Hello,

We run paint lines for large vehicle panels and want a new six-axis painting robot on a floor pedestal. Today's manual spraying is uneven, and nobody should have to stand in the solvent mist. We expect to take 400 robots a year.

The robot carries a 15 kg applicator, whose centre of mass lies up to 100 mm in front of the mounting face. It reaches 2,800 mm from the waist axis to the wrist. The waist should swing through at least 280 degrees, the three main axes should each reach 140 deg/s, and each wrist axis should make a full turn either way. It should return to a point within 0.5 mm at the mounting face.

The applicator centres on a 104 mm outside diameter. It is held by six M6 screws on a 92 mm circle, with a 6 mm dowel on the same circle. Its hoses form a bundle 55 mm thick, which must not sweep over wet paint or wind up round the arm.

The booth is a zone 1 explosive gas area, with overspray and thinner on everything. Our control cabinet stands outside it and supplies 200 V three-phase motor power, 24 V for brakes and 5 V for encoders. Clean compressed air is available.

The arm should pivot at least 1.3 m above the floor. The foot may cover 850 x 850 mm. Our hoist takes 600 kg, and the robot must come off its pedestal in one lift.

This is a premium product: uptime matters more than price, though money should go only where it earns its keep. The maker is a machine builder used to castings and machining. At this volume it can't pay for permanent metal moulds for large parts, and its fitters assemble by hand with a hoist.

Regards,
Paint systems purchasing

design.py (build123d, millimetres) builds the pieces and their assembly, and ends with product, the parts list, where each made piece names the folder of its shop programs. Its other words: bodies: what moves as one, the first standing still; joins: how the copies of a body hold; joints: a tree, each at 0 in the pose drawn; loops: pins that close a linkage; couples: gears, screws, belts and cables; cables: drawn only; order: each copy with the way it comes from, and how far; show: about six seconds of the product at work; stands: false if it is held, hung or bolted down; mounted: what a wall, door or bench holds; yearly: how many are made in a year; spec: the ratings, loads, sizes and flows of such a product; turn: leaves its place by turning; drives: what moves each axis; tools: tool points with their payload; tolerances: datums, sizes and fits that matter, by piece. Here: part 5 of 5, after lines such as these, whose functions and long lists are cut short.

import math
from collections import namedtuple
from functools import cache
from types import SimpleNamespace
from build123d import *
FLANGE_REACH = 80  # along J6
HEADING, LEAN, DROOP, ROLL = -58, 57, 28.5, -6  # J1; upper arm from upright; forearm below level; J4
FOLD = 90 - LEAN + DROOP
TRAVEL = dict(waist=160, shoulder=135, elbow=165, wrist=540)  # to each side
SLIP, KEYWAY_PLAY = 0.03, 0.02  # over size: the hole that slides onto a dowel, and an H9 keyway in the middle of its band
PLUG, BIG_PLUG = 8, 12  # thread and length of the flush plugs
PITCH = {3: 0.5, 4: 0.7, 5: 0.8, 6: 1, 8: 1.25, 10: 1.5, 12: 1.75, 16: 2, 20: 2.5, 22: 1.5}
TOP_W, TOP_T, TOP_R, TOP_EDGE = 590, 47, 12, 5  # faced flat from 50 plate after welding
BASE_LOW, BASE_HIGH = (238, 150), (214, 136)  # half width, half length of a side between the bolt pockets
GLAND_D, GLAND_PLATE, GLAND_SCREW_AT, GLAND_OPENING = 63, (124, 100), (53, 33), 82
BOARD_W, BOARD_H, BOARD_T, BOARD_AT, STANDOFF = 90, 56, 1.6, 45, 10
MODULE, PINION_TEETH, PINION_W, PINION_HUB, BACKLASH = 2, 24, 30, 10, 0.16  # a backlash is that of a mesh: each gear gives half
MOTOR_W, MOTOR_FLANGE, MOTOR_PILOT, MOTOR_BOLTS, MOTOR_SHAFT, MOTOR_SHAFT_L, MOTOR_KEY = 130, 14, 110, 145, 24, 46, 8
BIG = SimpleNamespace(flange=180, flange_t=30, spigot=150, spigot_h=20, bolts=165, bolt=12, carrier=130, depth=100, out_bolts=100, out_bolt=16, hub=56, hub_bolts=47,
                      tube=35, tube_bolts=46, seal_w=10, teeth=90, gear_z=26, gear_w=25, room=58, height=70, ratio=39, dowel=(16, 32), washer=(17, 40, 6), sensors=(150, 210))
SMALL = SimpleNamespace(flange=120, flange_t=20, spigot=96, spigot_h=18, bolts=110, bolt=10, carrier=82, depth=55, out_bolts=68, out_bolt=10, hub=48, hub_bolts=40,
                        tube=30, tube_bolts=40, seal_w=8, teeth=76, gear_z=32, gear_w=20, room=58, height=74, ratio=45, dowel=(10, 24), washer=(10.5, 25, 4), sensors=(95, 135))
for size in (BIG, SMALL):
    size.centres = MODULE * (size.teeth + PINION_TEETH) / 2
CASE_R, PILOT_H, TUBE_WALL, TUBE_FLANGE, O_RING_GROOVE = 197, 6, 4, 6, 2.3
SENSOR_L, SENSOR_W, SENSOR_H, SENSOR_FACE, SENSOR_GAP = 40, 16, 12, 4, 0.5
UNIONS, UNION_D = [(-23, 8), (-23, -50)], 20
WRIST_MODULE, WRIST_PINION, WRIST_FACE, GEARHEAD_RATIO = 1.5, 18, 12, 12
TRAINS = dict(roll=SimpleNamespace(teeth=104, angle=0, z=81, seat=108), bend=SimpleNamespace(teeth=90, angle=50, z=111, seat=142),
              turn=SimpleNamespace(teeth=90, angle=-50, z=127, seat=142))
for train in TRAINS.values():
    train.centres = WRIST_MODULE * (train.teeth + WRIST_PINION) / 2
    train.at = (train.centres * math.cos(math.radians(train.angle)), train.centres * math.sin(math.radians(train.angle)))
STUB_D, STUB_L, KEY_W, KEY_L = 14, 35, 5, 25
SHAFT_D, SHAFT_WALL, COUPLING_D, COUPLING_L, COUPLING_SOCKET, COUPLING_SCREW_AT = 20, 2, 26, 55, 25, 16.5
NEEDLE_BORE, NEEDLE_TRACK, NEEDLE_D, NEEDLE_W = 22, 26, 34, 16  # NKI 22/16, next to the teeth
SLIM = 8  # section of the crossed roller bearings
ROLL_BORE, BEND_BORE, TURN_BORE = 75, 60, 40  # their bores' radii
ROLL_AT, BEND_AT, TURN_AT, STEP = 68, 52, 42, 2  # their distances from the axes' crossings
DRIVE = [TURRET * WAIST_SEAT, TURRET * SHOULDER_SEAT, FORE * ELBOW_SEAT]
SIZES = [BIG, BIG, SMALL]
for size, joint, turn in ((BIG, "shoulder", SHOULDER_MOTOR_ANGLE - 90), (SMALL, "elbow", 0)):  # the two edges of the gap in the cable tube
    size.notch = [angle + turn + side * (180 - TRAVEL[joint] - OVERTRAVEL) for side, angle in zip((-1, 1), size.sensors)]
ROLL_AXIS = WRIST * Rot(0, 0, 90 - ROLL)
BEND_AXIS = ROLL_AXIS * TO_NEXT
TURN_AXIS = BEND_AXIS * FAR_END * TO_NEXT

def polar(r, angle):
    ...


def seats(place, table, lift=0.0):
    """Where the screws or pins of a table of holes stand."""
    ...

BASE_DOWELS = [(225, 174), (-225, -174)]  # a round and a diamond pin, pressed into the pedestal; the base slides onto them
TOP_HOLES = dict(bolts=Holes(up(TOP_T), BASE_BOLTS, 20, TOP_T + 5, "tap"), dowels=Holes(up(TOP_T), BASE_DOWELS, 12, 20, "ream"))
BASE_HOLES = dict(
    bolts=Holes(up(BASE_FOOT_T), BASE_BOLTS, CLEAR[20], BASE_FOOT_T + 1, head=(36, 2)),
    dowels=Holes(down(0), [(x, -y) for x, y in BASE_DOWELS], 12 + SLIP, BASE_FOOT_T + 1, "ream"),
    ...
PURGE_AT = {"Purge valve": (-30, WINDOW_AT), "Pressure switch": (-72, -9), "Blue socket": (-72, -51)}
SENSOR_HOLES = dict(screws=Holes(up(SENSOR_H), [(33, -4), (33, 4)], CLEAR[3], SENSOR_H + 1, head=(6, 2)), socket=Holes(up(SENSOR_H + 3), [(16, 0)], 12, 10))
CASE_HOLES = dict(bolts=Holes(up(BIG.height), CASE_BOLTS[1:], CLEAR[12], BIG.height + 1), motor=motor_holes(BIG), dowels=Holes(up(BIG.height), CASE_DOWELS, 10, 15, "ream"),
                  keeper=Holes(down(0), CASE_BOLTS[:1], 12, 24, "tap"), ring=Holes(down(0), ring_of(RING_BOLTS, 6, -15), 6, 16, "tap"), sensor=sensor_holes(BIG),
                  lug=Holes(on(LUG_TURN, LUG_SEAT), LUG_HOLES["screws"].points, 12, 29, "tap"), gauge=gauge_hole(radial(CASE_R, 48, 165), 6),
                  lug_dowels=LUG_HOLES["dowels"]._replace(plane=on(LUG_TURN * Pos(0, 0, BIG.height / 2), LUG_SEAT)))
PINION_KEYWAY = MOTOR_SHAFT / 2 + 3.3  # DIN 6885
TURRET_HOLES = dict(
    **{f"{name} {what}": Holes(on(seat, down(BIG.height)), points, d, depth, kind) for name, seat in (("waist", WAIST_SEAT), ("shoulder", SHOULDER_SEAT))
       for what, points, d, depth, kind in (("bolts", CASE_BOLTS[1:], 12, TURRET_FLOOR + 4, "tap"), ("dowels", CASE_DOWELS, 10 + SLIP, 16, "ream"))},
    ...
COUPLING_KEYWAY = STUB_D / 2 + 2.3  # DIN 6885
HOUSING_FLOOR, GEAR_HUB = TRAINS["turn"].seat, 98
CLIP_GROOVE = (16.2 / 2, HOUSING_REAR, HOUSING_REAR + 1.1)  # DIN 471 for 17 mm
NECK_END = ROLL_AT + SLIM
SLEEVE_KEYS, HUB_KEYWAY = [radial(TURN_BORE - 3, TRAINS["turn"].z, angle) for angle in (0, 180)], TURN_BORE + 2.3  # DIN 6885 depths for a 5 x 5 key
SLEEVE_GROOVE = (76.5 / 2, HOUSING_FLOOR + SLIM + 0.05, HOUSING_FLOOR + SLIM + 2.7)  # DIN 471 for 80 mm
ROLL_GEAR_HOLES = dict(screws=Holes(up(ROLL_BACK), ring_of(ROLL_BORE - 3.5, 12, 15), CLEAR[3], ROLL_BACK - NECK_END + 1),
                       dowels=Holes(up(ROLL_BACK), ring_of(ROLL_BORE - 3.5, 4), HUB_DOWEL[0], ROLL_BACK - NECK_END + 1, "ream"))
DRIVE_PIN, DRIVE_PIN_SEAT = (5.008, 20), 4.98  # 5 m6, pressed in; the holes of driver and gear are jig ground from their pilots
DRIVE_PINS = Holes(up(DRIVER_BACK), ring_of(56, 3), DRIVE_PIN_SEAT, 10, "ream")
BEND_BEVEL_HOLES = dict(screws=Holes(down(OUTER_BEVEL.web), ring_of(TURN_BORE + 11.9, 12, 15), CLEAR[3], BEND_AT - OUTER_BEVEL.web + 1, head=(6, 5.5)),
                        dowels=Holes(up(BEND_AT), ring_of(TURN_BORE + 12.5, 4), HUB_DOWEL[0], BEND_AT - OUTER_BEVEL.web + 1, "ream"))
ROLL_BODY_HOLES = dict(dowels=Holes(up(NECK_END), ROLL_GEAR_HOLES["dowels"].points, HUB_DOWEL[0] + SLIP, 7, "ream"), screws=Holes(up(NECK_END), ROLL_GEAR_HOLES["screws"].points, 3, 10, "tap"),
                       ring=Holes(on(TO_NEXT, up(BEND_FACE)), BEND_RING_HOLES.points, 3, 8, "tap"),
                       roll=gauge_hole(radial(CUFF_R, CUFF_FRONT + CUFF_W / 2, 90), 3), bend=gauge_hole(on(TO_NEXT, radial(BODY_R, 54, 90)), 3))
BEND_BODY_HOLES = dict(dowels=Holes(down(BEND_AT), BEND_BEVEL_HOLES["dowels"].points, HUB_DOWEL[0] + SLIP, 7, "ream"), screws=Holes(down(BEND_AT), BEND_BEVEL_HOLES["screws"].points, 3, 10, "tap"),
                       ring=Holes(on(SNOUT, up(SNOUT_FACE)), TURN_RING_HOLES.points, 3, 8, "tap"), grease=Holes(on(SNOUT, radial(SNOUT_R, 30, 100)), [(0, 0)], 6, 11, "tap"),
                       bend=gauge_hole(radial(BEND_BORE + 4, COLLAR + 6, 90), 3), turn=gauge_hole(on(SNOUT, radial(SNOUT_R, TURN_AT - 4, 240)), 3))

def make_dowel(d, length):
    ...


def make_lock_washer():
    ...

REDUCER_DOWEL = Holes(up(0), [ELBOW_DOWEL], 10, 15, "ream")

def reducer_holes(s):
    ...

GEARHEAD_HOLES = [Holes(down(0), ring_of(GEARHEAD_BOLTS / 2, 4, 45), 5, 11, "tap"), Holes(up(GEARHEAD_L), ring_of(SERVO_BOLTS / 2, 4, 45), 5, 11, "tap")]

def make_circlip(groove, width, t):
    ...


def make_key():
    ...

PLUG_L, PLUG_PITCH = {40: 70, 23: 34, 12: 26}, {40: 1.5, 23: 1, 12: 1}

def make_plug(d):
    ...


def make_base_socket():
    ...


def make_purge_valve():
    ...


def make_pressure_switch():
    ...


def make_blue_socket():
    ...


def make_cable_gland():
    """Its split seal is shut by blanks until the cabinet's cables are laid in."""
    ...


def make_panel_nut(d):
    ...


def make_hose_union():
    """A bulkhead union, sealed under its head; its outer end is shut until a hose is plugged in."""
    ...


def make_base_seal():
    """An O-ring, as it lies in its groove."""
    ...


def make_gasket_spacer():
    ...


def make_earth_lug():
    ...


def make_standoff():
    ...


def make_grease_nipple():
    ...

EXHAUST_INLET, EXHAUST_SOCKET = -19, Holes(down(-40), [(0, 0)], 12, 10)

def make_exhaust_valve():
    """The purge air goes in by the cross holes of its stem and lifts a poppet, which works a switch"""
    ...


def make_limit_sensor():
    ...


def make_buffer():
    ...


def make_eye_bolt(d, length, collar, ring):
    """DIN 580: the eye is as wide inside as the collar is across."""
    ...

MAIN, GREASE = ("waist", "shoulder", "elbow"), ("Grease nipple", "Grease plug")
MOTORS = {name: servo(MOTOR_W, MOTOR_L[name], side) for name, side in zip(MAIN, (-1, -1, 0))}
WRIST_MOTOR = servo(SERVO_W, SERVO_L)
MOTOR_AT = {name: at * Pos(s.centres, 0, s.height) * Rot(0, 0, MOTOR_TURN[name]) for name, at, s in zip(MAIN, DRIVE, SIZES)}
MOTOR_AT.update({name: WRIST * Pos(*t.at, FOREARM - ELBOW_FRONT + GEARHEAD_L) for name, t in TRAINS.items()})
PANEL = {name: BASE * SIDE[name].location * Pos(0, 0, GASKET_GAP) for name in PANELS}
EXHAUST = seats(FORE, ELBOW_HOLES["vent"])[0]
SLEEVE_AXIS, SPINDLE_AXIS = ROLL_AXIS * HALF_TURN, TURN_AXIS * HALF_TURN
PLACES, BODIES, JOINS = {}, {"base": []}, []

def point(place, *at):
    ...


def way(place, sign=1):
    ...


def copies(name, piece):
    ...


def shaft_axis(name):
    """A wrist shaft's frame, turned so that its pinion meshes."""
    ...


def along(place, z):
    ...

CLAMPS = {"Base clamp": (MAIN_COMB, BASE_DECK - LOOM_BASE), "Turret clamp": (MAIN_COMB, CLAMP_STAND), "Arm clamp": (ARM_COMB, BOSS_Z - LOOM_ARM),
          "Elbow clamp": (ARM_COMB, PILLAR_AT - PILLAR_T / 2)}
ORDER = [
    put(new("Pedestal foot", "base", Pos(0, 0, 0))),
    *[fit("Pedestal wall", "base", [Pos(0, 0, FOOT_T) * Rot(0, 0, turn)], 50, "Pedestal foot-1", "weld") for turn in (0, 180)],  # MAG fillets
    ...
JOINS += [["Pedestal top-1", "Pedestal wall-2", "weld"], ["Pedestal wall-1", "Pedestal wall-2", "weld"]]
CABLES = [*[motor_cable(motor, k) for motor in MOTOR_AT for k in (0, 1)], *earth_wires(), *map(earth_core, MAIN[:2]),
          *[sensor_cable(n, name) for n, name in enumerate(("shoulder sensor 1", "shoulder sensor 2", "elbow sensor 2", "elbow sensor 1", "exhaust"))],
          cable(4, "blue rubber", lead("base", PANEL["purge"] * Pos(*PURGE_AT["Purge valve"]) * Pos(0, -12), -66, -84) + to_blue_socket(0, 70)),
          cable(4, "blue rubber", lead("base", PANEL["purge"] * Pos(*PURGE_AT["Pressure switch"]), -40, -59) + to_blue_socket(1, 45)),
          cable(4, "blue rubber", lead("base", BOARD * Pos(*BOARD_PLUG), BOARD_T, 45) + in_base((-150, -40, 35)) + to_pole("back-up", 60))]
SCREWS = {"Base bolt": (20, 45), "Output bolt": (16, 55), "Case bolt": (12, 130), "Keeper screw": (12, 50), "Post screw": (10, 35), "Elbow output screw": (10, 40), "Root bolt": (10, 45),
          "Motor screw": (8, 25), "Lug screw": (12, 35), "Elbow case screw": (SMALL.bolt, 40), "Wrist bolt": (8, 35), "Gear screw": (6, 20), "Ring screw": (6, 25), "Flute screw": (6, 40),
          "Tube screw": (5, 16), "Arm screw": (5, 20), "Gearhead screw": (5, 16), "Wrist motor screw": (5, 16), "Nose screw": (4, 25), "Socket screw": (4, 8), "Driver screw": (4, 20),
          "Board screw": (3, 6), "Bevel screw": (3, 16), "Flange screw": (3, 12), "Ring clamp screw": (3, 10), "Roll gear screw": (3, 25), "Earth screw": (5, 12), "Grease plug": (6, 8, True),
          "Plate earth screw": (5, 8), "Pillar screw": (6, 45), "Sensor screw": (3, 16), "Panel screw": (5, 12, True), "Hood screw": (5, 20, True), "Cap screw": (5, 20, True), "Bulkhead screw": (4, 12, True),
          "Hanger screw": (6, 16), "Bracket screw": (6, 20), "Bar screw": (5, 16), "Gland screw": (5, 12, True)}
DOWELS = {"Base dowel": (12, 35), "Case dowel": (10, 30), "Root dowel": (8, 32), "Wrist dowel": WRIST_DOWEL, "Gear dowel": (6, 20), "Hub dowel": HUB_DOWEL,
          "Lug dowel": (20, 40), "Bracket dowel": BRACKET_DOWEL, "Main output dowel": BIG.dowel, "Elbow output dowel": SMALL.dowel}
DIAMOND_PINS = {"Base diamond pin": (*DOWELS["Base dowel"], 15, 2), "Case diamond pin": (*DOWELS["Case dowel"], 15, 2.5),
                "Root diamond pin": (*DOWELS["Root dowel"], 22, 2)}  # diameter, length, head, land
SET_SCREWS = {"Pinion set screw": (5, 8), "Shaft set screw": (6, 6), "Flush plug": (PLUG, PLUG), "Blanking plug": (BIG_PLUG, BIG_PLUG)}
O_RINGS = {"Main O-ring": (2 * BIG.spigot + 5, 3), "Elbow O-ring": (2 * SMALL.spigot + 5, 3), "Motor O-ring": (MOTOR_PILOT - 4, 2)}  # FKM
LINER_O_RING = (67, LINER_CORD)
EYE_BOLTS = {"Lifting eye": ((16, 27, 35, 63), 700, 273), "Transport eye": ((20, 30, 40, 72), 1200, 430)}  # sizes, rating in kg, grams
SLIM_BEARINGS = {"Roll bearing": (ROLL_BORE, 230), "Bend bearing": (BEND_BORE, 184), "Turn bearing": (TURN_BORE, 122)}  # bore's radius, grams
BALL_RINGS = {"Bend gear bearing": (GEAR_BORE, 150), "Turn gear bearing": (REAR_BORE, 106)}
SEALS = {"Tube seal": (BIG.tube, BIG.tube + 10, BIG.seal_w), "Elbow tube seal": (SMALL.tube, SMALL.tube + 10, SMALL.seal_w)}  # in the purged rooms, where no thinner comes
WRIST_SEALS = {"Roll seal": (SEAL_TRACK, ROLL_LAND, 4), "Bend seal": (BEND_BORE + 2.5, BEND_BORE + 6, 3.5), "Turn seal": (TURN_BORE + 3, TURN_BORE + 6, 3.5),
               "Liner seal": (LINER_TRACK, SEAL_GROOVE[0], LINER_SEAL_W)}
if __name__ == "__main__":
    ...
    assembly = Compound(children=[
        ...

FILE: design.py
        *copies("Circlip", make_circlip(CLIP_GROOVE, 2.4, 1)),  # Circlip
        *copies("Sleeve circlip", make_circlip(SLEEVE_GROOVE, 7.4, 2.5)),  # Sleeve circlip
        *copies("Drive pin", make_dowel(*DRIVE_PIN)),  # Drive pin
        *copies("Lock washer", make_lock_washer()),  # Lock washer
        *copies("Key", make_key()),  # Key
        *copies("Lifting eye", make_eye_bolt(*EYE_BOLTS["Lifting eye"][0])),  # Lifting eye
        *copies("Transport eye", make_eye_bolt(*EYE_BOLTS["Transport eye"][0])),  # Transport eye
        *copies("Grease nipple", make_grease_nipple()),  # Grease nipple
        *copies("Buffer", make_buffer()),  # Buffer
        *copies("Main plug", make_plug(40)),  # Main plug
        *copies("Power plug", make_plug(23)),  # Power plug
        *copies("Encoder plug", make_plug(23)),  # Encoder plug
        *copies("Wrist power plug", make_plug(12)),  # Wrist power plug
        *copies("Wrist encoder plug", make_plug(12)),  # Wrist encoder plug
        *copies("Sensor plug", make_plug(12)),  # Sensor plug
        *copies("Limit sensor", make_limit_sensor()),  # Limit sensor
        *copies("Main socket", make_base_socket()),  # Main socket
        *copies("Power socket", make_base_socket()),  # Power socket
        *copies("Signal socket", make_base_socket()),  # Signal socket
        *copies("Blue socket", make_blue_socket()),  # Blue socket
        *copies("Cable gland", make_cable_gland()),  # Cable gland
        *copies("Gland nut", make_panel_nut(GLAND_D)),  # Gland nut
        *copies("Purge valve", make_purge_valve()),  # Purge valve
        *copies("Pressure switch", make_pressure_switch()),  # Pressure switch
        *copies("Panel nut", make_panel_nut(16)),  # Panel nut
        *copies("Exhaust valve", make_exhaust_valve()),  # Exhaust valve
        *copies("Base seal", make_base_seal()),  # Base seal
        *copies("Gasket spacer", make_gasket_spacer()),  # Gasket spacer
        *copies("Earth lug", make_earth_lug()),  # Earth lug
        *copies("Hose union", make_hose_union()),  # Hose union
        *copies("Union nut", make_panel_nut(UNION_D)),  # Union nut
        *copies("Standoff", make_standoff()),  # Standoff
    ])


# ---------------------------------------------------------------- the product
PAINT, CAST, GEAR_STEEL = "#b9b4ac paint", "aluminium A356", "alloy steel 42CrMo4"  # the foundry treats the castings to T6 and seals their pores, which no step says
MADE = [("mild steel S235", "#96979b paint", ["Pedestal foot", "Pedestal wall", "Pedestal top"]),
        ("cast iron", PAINT, ["Base"]),
        (CAST, PAINT, ["Turret", "Hood", "Gear case", "Waist ring", "Upper arm", "Elbow housing", "Elbow cap", "Forearm", "Wrist housing", "Roll body", "Bend body"]),
        (CAST, "#cdc6b6 paint", ["Arm cover"]),
        ("aluminium 6061-T6", PAINT, ["Motor plate", "Wrist nose"]),
        ("mild steel S235", PAINT, ["Access cover", "Entry cover", "Gland plate", "Socket plate", "Purge plate", "Bulkhead", "Clamp bracket"]),
        ("brass C360", "brass", ["Earth bar"]),
        ("structural steel S355", PAINT, ["Stop post", "Stop lug"]),
        ("aluminium 6061-T6", "aluminium", ["Clamp pillar"]),
        ("mild steel S235", "blackened steel", ["Drive tube"]),
        ("structural steel S355", "blackened steel", ["Shaft end", "Spline sleeve"]),
        ("steel C45", "steel", ["Cable tube", "Elbow tube", "Bend driver"]),
        ("mild steel S235", "ground steel", ["Bend shim", "Turn shim"]),
        ("steel C45", "blackened steel", ["Bend ring", "Turn ring"]),
        (GEAR_STEEL, "steel", ["Centre gear", "Elbow gear", "Motor pinion", "Roll pinion", "Bend pinion", "Turn pinion", "Roll gear", "Bend gear", "Turn gear",
                               "Bend sleeve", "Bend bevel", "Turn sleeve", "Idler", "Idler crown", "Spindle"]),
        ("stainless steel 304", "stainless steel", ["Tool flange"]),
        ("PTFE", "white plastic", ["Hose liner"]),
        ("PA12", "dark grey plastic", ["Liner bend"]),
        ("phosphor bronze", "bronze", ["Liner collar"]),
        ("foam", "black rubber", ["Base gasket", "Gland gasket", "Hood gasket", "Arm gasket", "Cap gasket"]),
        ("rubber NBR", "black rubber", ["Arm comb", "Main comb"]),
        ("FR4", "green plastic", ["Battery board"])]


def bought(name, grams, finish="steel", material="steel", threads=()):
    return {"bought": name, "material": material, "finish": finish, "grams": grams, **({"threads": list(threads)} if threads else {})}


def tapped(*tables, pitch=PITCH):
    return [{"male": False, "d": t.d, "pitch": pitch[t.d], "from": point(at, 0, 0, 0), "to": point(at, 0, 0, -t.depth)} for t in tables for at in seats(Pos(0, 0, 0), t)]


def thread(d, pitch, start, end, male=True):
    return [{"male": male, "d": d, "pitch": pitch, "from": [0, 0, start], "to": [0, 0, end]}]

PIECES = {name: {"folder": name.lower().replace(" ", "_"), "material": material, "finish": finish} for material, finish, names in MADE for name in names}
PIECES.update({name: {"bought": f"{'ISO7380' if button else 'ISO4762'} M{d}x{length}", "finish": "stainless steel" if button else "zinc steel"} for name, (d, length, *button) in SCREWS.items()})
PIECES.update({name: {"bought": f"ISO2338 {d}x{length}"} for name, (d, length) in DOWELS.items()})
PIECES.update({name: bought(f"diamond locating pin {d} x {length}, hardened and ground, shank s6, head g6 and {head} long, lands {land} wide", round(0.0062 * d * d * (length - 0.45 * head)), "ground steel", "hardened steel")
               for name, (d, length, head, land) in DIAMOND_PINS.items()})
PIECES.update({name: {"bought": f"ISO4026 M{d}x{length}", "finish": "zinc steel" if d == BIG_PLUG else "blackened steel"} for name, (d, length) in SET_SCREWS.items()})
PIECES.update({name: {"bought": f"ORING {bore}x{cord}"} for name, (bore, cord) in O_RINGS.items()})
PIECES.update({name: bought(f"two-screw pipe clamp {2 * r}, on an M8 stud", 3 * r + stand, "zinc steel", threads=thread(8, PITCH[8], 0, -10)) for name, (r, stand) in CLAMPS.items()})
PIECES.update({name: bought(f"push-in conduit bush for a {2 * (s.tube - TUBE_WALL)} bore, PA66", 10, "black plastic", "plastic") for name, s in (("Tube bush", BIG), ("Elbow bush", SMALL))})
PIECES.update({name: bought(f"rotary shaft seal {2 * lip} x {2 * seat} x {w}, FKM, DIN 3760 A", round(0.012 * lip * (seat - lip) * w), "black rubber", "rubber") for name, (lip, seat, w) in SEALS.items()})
PIECES.update({name: bought(f"rotary lip seal {2 * min(lip, seat):g} x {2 * max(lip, seat):g} x {w:g}, carbon-filled PTFE, energised by stainless steel, lip {'inside' if lip < seat else 'outside'}",
                            round(0.012 * lip * abs(seat - lip) * w), "black plastic", "PTFE") for name, (lip, seat, w) in WRIST_SEALS.items()})
PIECES["Liner seal"]["flexible"] = True  # it stretches 1.2% on its way into the groove
PIECES.update({name: bought(f"eye bolt DIN580 M{d}, {load} kg", grams, "zinc steel", threads=thread(d, PITCH[d], 0, -length)) for name, ((d, length, *_), load, grams) in EYE_BOLTS.items()})
for name, (r, grams) in SLIM_BEARINGS.items():
    PIECES.update({f"{name} {ring} ring": bought(f"crossed roller bearing {2 * r} x {2 * (r + SLIM)} x {SLIM}, slim", grams / 2, "ground steel", "bearing steel") for ring in ("inner", "outer")})
for name, (r, grams) in BALL_RINGS.items():
    PIECES.update({f"{name} {ring} ring": bought(f"thin section bearing {2 * r} x {2 * (r + SLIM)} x {SLIM}, four-point, C4 play", grams / 2, "ground steel", "bearing steel") for ring in ("inner", "outer")})
for name, s, torque, grams in (("Main", BIG, 3136, (24000, 38000, 3500)), ("Elbow", SMALL, 980, (7500, 9500, 1900))):
    unit, holes = f"cycloidal reducer, hollow and sealed, with main bearings, {s.ratio} to 1, {torque} N m", reducer_holes(s)
    PIECES.update({f"{name} reducer case": bought(unit, grams[0], "blackened steel"), f"{name} reducer output": bought(unit, grams[1], threads=tapped(holes["output"], holes["tube"])),
                   f"{name} reducer input": bought(unit, grams[2], threads=tapped(holes["gear"]))})
for name, m, rating, brake, grams in (("Waist", MOTORS["waist"], "3.5 kW 15 N m", 20, 14000), ("Shoulder", MOTORS["shoulder"], "5 kW 24 N m", 32, 22000),
                                      ("Elbow", MOTORS["elbow"], "2 kW 8 N m", 12, 10000), ("Wrist", WRIST_MOTOR, "600 W 1.9 N m", 2, 2200)):
    unit = f"AC servo motor 200 V {rating}, to {4000 if m.w == MOTOR_W else 6000} rpm, {m.w} flange, with thermal protector, 24 V spring brake of {brake} N m, and absolute encoder with Ex ib back-up input"
    PIECES.update({f"{name} motor": bought(unit, 0.75 * grams, "black paint", threads=tapped(*m.sockets, pitch=PLUG_PITCH)), f"{name} rotor": bought(unit, 0.25 * grams)})
GEARHEAD = f"planetary gearbox, size 60, {GEARHEAD_RATIO} to 1, 44 N m"
NEEDLE = f"needle roller bearing NKI {NEEDLE_BORE}/{NEEDLE_W} C4, {NEEDLE_BORE} x {NEEDLE_D} x {NEEDLE_W}"
PIECES.update({
    "Gearhead case": bought(GEARHEAD, 650, threads=tapped(*GEARHEAD_HOLES)), "Gearhead output": bought(GEARHEAD, 350), "Gearhead input": bought(GEARHEAD, 100),
    "Pinion bearing inner ring": {"bought": "BEARING 6203"}, "Pinion bearing outer ring": {"bought": "BEARING 6203"},
    "Needle bearing inner ring": bought(NEEDLE, 18, "ground steel", "bearing steel"), "Needle bearing outer ring": bought(NEEDLE, 34, "ground steel", "bearing steel"),
    "Circlip": {**bought("external circlip DIN 471 17 x 1", 1, "blackened steel", "spring steel"), "flexible": True},
    "Sleeve circlip": {**bought("external circlip DIN 471 80 x 2.5", 30, "blackened steel", "spring steel"), "flexible": True},
    "Drive pin": bought("hardened dowel pin 5 m6 x 20, steel, ISO 8734", 3.1, "ground steel", "hardened steel"),
    "Lock washer": bought("spring lock washer M5, DIN 127 B, 5.1 x 9.2 x 1.2", 0.4, "zinc steel", "spring steel"),
    "Output washer": bought("thick washer M16, DIN 7349, 17 x 40 x 6, 300 HV", 48, "zinc steel"),
    "Elbow washer": bought("thick washer M10, DIN 7349, 10.5 x 25 x 4, 300 HV", 13, "zinc steel"),
    "Root washer": {"bought": "ISO7089 M10", "finish": "zinc steel"}, "Wrist washer": {"bought": "ISO7089 M8", "finish": "zinc steel"},
    "Contact washer": bought("serrated contact washer M5, 5.3 x 9 x 0.6", 0.2, "stainless steel", "stainless steel"),
    "Key": bought("parallel key DIN 6885 A 5 x 5 x 25", 5),
    "Grease nipple": bought("grease nipple M6, DIN 71412 A", 3, "zinc steel", threads=thread(6, 1, 0, -5.5)),
    "Buffer": bought("polyurethane buffer 25 x 16 with M6 stud, 92 Shore A", 16, "black rubber", "rubber", thread(6, 1, 0, -9)),
    "Main plug": bought("circular plug M40, keyed, power and brake, 75 A", 380, "nickel", "brass", thread(40, 1.5, 0, -8)),
    "Power plug": bought("circular plug M23, keyed, power and brake, 30 A", 90, "nickel", "brass", thread(23, 1, 0, -8)),
    "Encoder plug": bought("circular plug M23, keyed, 12 signal poles", 80, "nickel", "brass", thread(23, 1, 0, -8)),
    "Wrist power plug": bought("circular plug M12, M-coded, power and brake, 12 A", 25, "nickel", "brass", thread(12, 1, 0, -8)),
    "Wrist encoder plug": bought("circular plug M12, A-coded, 8 signal poles", 20, "nickel", "brass", thread(12, 1, 0, -8)),
    "Sensor plug": bought("circular plug M12, A-coded, 4 signal poles", 20, "nickel", "brass", thread(12, 1, 0, -8)),
    "Limit sensor": bought(f"inductive safety sensor {SENSOR_L} x {SENSOR_W} x {SENSOR_H} with a {SENSOR_FACE} mm face, NAMUR 8.2 V, Ex ia, range 1 mm: at {SENSOR_GAP} it switches as an edge passes its middle",
                           18, "black plastic", "plastic", tapped(SENSOR_HOLES["socket"], pitch=PLUG_PITCH)),
    "Main socket": bought("flanged circular socket, shell 36, keyed, 7 poles of 80 A for two motors and earth, 4 of 22 A for their brakes, with seal", 280, "nickel", "aluminium"),
    "Power socket": bought("flanged circular socket, shell 36, keyed, 4 poles of 46 A and 20 of 13 A for four motors and their brakes, with seal", 260, "nickel", "aluminium"),
    "Signal socket": bought("flanged circular socket, shell 36, keyed, 52 signal poles, with seal", 220, "nickel", "aluminium"),
    "Blue socket": bought("circular panel socket M16, keyed, 14 poles, blue, for Ex ia circuits only, with seal", 30, "blue plastic", "brass", thread(16, 1.5, 0, 17)),
    "Cable gland": bought(f"cable gland M{GLAND_D} x 1.5, Ex eb, IP68, with a split seal for four cables and its blanks", 420, "nickel", "brass", thread(GLAND_D, 1.5, 0, -11)),
    "Gland nut": bought(f"panel nut M{GLAND_D} x 1.5", 42, "nickel", "brass", thread(GLAND_D, 1.5, 0, 5, False)),
    "Purge valve": bought("purge air regulator with pilot solenoid valve and freewheel diodes, Ex ia, 320 ohm, 29 mA: 500 l/min when on, 2 kPa held when off", 320, "aluminium", "aluminium", thread(16, 1.5, 0, 20)),
    "Pressure switch": bought("differential pressure switch 200 Pa, 24 V, Ex ia", 90, "black plastic", "plastic", thread(16, 1.5, 0, 15)),
    "Panel nut": bought("panel nut M16 x 1.5", 8, "nickel", "brass", thread(16, 1.5, 0, 5, False)),
    "Exhaust valve": bought("purge exhaust valve M22 x 1.5 with spark arrester and Ex ia flow switch, bore 16: opens at 3 kPa, contact closes at 400 l/min", 140, "stainless steel",
                            threads=thread(22, PITCH[22], 0, -10) + tapped(EXHAUST_SOCKET, pitch=PLUG_PITCH)),
    "Liner O-ring": bought("O-ring {} x {}, FFKM".format(*LINER_O_RING), 2, "black rubber", "rubber"),
    "Base seal": bought("O-ring 515 x 4, FKM", 38, "black rubber", "rubber"),
    "Gasket spacer": bought("spacer washer 5.3 x 8 x 2", 0.4, "stainless steel", "stainless steel"),
    "Earth lug": bought("crimp ring terminal M5, 4-6 mm2", 2, "tin", "copper"),
    "Hose union": bought("bulkhead union M20 x 1.5 for 10 mm PTFE hose, self-closing, with seal", 55, "stainless steel", "stainless steel", thread(UNION_D, 1.5, 0, 12)),
    "Union nut": bought("panel nut M20 x 1.5", 11, "stainless steel", "stainless steel", thread(UNION_D, 1.5, 0, 5, False)),
    "Standoff": bought("hexagon standoff M3 x 10, male and female", 2, "brass", "brass", thread(3, 0.5, 0, -4) + thread(3, 0.5, STANDOFF, STANDOFF - 7, False))})


def hinge(name, on_body, moves, place, middle=None, travel=None):
    joint = {"name": name, "type": "hinge", "on": on_body, "moves": moves, "at": point(place, 0, 0, 0), "axis": way(place)}
    return {**joint, "range": [middle - travel, middle + travel]} if travel else joint


def couple(follows, drive, ratio, follower, driver, **more):
    return {"follows": follows, "drive": drive, "ratio": ratio, "between": [follower, driver], **more}


# The ranges are the controller's. Behind them the waist has its stop, and shoulder and elbow have sensors that drop the drives and set the brakes.
# From the first sensor on, the cabinet's safety unit does so too if the axis runs faster than its brake could stop it from within the range, down to 10 degrees a second at the end.
# So a runaway at full speed is braked 60 degrees early, and an arm that creeps over the second sensor stands at 136.5 degrees, 5.5 short of the stop post and 7 short of the pedestal.
# The controller also keeps the wrist off turret, pedestal and floor, which cuts the last degrees of shoulder and elbow in some poses
JOINTS = [hinge("waist", "base", "turret", DRIVE[0], -HEADING, TRAVEL["waist"]), hinge("shoulder", "turret", "upper arm", DRIVE[1], -LEAN, TRAVEL["shoulder"]),
          hinge("elbow", "upper arm", "forearm", DRIVE[2], -FOLD, TRAVEL["elbow"]), hinge("roll", "forearm", "roll body", along(ROLL_AXIS, ROLL_AT), 0, TRAVEL["wrist"]),
          hinge("bend", "roll body", "bend body", along(BEND_AXIS, BEND_AT), 0, TRAVEL["wrist"]), hinge("turn", "bend body", "flange", along(TURN_AXIS, TURN_AT), 0, TRAVEL["wrist"]),
          hinge("bend sleeve", "roll body", "bend sleeve", along(ROLL_AXIS, ROLL_AT)), hinge("idler", "bend body", "idler", along(BEND_AXIS, TURN_AT)),
          hinge("turn sleeve", "bend sleeve", "turn sleeve", along(ROLL_AXIS, ROLL_AT)),
          hinge("bend gear", "forearm", "bend gear", along(ROLL_AXIS, GEAR_HUB)), hinge("turn gear", "forearm", "turn gear", along(ROLL_AXIS, HOUSING_FLOOR))]
LOOPS = [{"between": [name + " gear", name + " sleeve"], "at": at, "axis": way(ROLL_AXIS)}
         for name, at in (("bend", point(seats(ROLL_AXIS, DRIVE_PINS)[0], 0, 0, 6)), ("turn", point(SLEEVE_AXIS * SLEEVE_KEYS[0].location, 0, 0, 4)))]
COUPLES = [couple("bend sleeve", "bend", -1, "Bend sleeve-1", "Bend bevel-1"), couple("idler", "turn", 1, "Idler crown-1", "Spindle-1"),
           couple("turn sleeve", "idler", -1, "Turn sleeve-1", "Idler-1")]
for k, (name, housing, s, unit, gear) in enumerate(zip(MAIN, ("turret", "turret", "forearm"), SIZES, ("Main reducer {}-1", "Main reducer {}-2", "Elbow reducer {}-1"),
                                                       ("Centre gear-1", "Centre gear-2", "Elbow gear-1"))):
    JOINTS += [hinge(name + " gear", housing, name + " gear", DRIVE[k]), hinge(name + " rotor", housing, name + " rotor", MOTOR_AT[name])]
    COUPLES += [couple(name + " gear", name, -s.ratio if name == "shoulder" else s.ratio, unit.format("input"), unit.format("output" if name == "shoulder" else "case"), unit=True),
                couple(name + " rotor", name + " gear", -s.teeth / PINION_TEETH, f"Motor pinion-{k + 1}", gear)]
for k, (name, t) in enumerate(TRAINS.items(), 1):
    JOINTS += [hinge(name + " shaft", "forearm", name + " shaft", along(shaft_axis(name), t.seat)), hinge(name + " rotor", "forearm", name + " rotor", MOTOR_AT[name])]
    COUPLES += [couple(name + " shaft", name if name == "roll" else name + " gear", -t.teeth / WRIST_PINION, name.title() + " pinion-1", name.title() + " gear-1"),
                couple(name + " rotor", name + " shaft", GEARHEAD_RATIO, f"Gearhead input-{k}", f"Gearhead output-{k}", unit=True)]


def pin_holes(position, size, *tables):
    return [{"at": point(at, 0, 0, -t.depth / 2), "size": size, "position": position} for t in tables for at in seats(Pos(0, 0, 0), t)]


def key_flanks(x, width, z, place):
    return [{"at": [x, side * width / 2, z], "place": place} for side in (-1, 1)]


# The gears' dowel holes are jig ground from their bearing seats, and the bodies' are reamed in a bushed jig that centres in theirs.
# Base and pedestal each hold the diamond pin's hole from the round pin's.
# Turret and gear case are reamed in one jig; the reducers are ordered with their pin holes held to their pilots.
# The keyways are H9 and the keys of the bought shafts h9 (DIN 6885), so a key always enters.
TOLERANCES = {
    "Roll gear": {"datums": [[ROLL_BORE, 0, NECK_END], [BEND_BORE + SLIM, 0, NECK_END + 1]], "features": pin_holes(0.01, "H6", ROLL_GEAR_HOLES["dowels"])},
    "Roll body": {"datums": [[*polar(ROLL_BORE - 3.5, 30), NECK_END], [BEND_BORE + SLIM, 0, NECK_END - 3]], "features": pin_holes(0.025, "H7", ROLL_BODY_HOLES["dowels"])},
    "Bend bevel": {"datums": [[BEND_BORE - 2, 0, BEND_AT], [TURN_BORE + SLIM, 0, BEND_AT - 3]], "features": pin_holes(0.01, "H6", BEND_BEVEL_HOLES["dowels"])},
    "Bend body": {"datums": [[BEND_BORE - 2, 0, BEND_AT], [TURN_BORE + SLIM, 0, BEND_AT + 3]], "features": pin_holes(0.025, "H7", BEND_BODY_HOLES["dowels"])},
    **{name: {"datums": [[BASE_LOW[0], 0, face], [BASE_DOWELS[0][0] + t.d / 2, BASE_DOWELS[0][1], face + into]], "features": pin_holes(0.1, "H7", t)[1:]}
       for name, t, face, into in (("Pedestal top", TOP_HOLES["dowels"], TOP_T, -10), ("Base", BASE_HOLES["dowels"], 0, 10))},
    "Turret": {"features": pin_holes(0.06, "H7", TURRET_HOLES["waist dowels"], TURRET_HOLES["shoulder dowels"])},
    "Gear case": {"features": pin_holes(0.05, "H7", CASE_HOLES["dowels"])},
    "Elbow reducer case": {"features": pin_holes(0.1, "H7", REDUCER_DOWEL)},
    **{name + " reducer output": {"features": pin_holes(0.1, "H7", reducer_holes(s)["output_dowel"])} for name, s in (("Main", BIG), ("Elbow", SMALL))},
    "Motor pinion": {"features": key_flanks(PINION_KEYWAY - 1, MOTOR_KEY + KEYWAY_PLAY, PINION_W / 2, KEYWAY_PLAY / 2)},
    "Shaft end": {"features": key_flanks(COUPLING_KEYWAY - 1, KEY_W + KEYWAY_PLAY, COUPLING_SCREW_AT, KEYWAY_PLAY / 2)}}

product = {
    "name": "Six-axis painting robot on a pedestal",
    "yearly": 400,
    "pieces": PIECES,
    "bodies": BODIES,
    "joins": JOINS,
    "joints": JOINTS,
    "couples": COUPLES,
    "loops": LOOPS,
    "tolerances": TOLERANCES,
    "drives": [  # rated: motor torque x ratio x 0.88 (0.83 through the idler), or the reducer's rating where that is less; peak: 2 to 2.8 times that
        {"joint": "waist", "by": ["Waist motor-1", "Waist rotor-1"], "rated": 1930, "peak": 5400, "speed": 160, "brake": True},
        {"joint": "shoulder", "by": ["Shoulder motor-1", "Shoulder rotor-1"], "rated": 3080, "peak": 7700, "speed": 160, "brake": True},
        {"joint": "elbow", "by": ["Elbow motor-1", "Elbow rotor-1"], "rated": 980, "peak": 2450, "speed": 160, "brake": True},
        {"joint": "roll", "by": ["Wrist motor-1", "Wrist rotor-1"], "rated": 115, "peak": 280, "speed": 375, "brake": True},
        {"joint": "bend", "by": ["Wrist motor-2", "Wrist rotor-2"], "rated": 100, "peak": 240, "speed": 430, "brake": True, "with": "roll"},
        {"joint": "turn", "by": ["Wrist motor-3", "Wrist rotor-3"], "rated": 95, "peak": 190, "speed": 545, "brake": True, "with": "bend"}],  # it turns with roll too
    "tools": [{"on": "Tool flange-1", "at": point(TURN_AXIS, 0, 0, FLANGE_REACH), "payload_kg": 15}],
    # Supply rails from the controller's cabinet. These three come in by the Ex gland, to the three sockets inside the purged base:
    #   200 V three-phase, one servo amplifier a motor; orange cables, with the earth core. Main socket and M40 plugs, 6 mm2: waist 18 A (50 peak), shoulder 27 A (68).
    #     Power socket: elbow 11 A (28) by an M23 plug, 4 mm2, and each wrist motor 4.5 A (11) by an M12 plug; each of these four earth cores has its own pole
    #   24 V, 4 A, one brake output a motor, on two more cores of the orange cables
    #   5 V, 1.2 A, for the six serial encoders; green cables and the Signal socket
    # These two are Ex ia. Each circuit is a screened blue pair with its own return, and has two poles of the Blue socket, which takes nothing else:
    #   24 V through two 300 ohm safety barriers, for the purge valve's pilot (it gets 39 mA) and the pressure switch
    #   8.2 V, 3 mA each, from five switch amplifiers, for the exhaust valve's flow switch and the four sensors of shoulder and elbow
    # The battery board's cell keeps the encoders' counts: 3.6 V, 17 mA at most through the limiter behind its capacitor. Its lead is spliced to the green cables'
    # screened back-up pairs at the back of the Signal socket; the circuit has no pole there, and ends at the encoders' Ex ib inputs.
    # Each rail has its breaker or fuse in the cabinet. The cables are greased, sleeved bundles of fluoropolymer wires, for a twist of 360 degrees a metre.
    # Base, turret, upper arm, elbow housing, socket plate, purge plate and the two large motors are earthed at the earth bar, and one 6 mm2 wire goes from it to the Main socket.
    # The stop buttons and booth doors are wired to the cabinet in two channels; they and the overtravel sensors drop the 200 V and the brakes' 24 V.
    # Purge air: valve in the base, three cable tubes, exhaust valve in the elbow housing. Only the blue circuits are live until the exhaust's switch has shown 400 l/min for
    # four minutes without a break. Till then, and when the pressure switch opens, relays in the cabinet part every pole of the first three rails, 0 V and data too.
    # No paint enters the purged rooms: the applicator's hoses hang outside, come up through the open bay to the bulkhead, and go on along the forearm and through the wrist.
    "cables": CABLES,
    "order": ORDER,
    "show": [
        {"move": {"waist": -55, "shoulder": -32, "elbow": 14, "roll": 40, "bend": -60, "turn": 60}, "seconds": 1.3},
        {"move": {"waist": 45, "shoulder": -32, "elbow": 14, "roll": -40, "bend": 60, "turn": -280}, "seconds": 1.7},
        {"move": {"waist": 45, "shoulder": -12, "elbow": 26, "roll": -60, "bend": 75, "turn": -200}, "seconds": 0.6},
        {"move": {"waist": -55, "shoulder": -12, "elbow": 26, "roll": 60, "bend": -75, "turn": 280}, "seconds": 1.7},
        {"move": {"waist": 0, "shoulder": 0, "elbow": 0, "roll": 0, "bend": 0, "turn": 0}, "seconds": 1.2}],
    "stands": False,
    "mounted": ["Pedestal foot-1"],
    "spec": {"grams": 530000 + 303000,  # the robot, and an estimate for the pedestal
             "flows": [{"of": "air", "bar": 0.05, "in": point(PANEL["purge"], *PURGE_AT["Purge valve"], -75), "out": point(EXHAUST, 20, 0, EXHAUST_INLET - 2), "bore": 16}]},
}
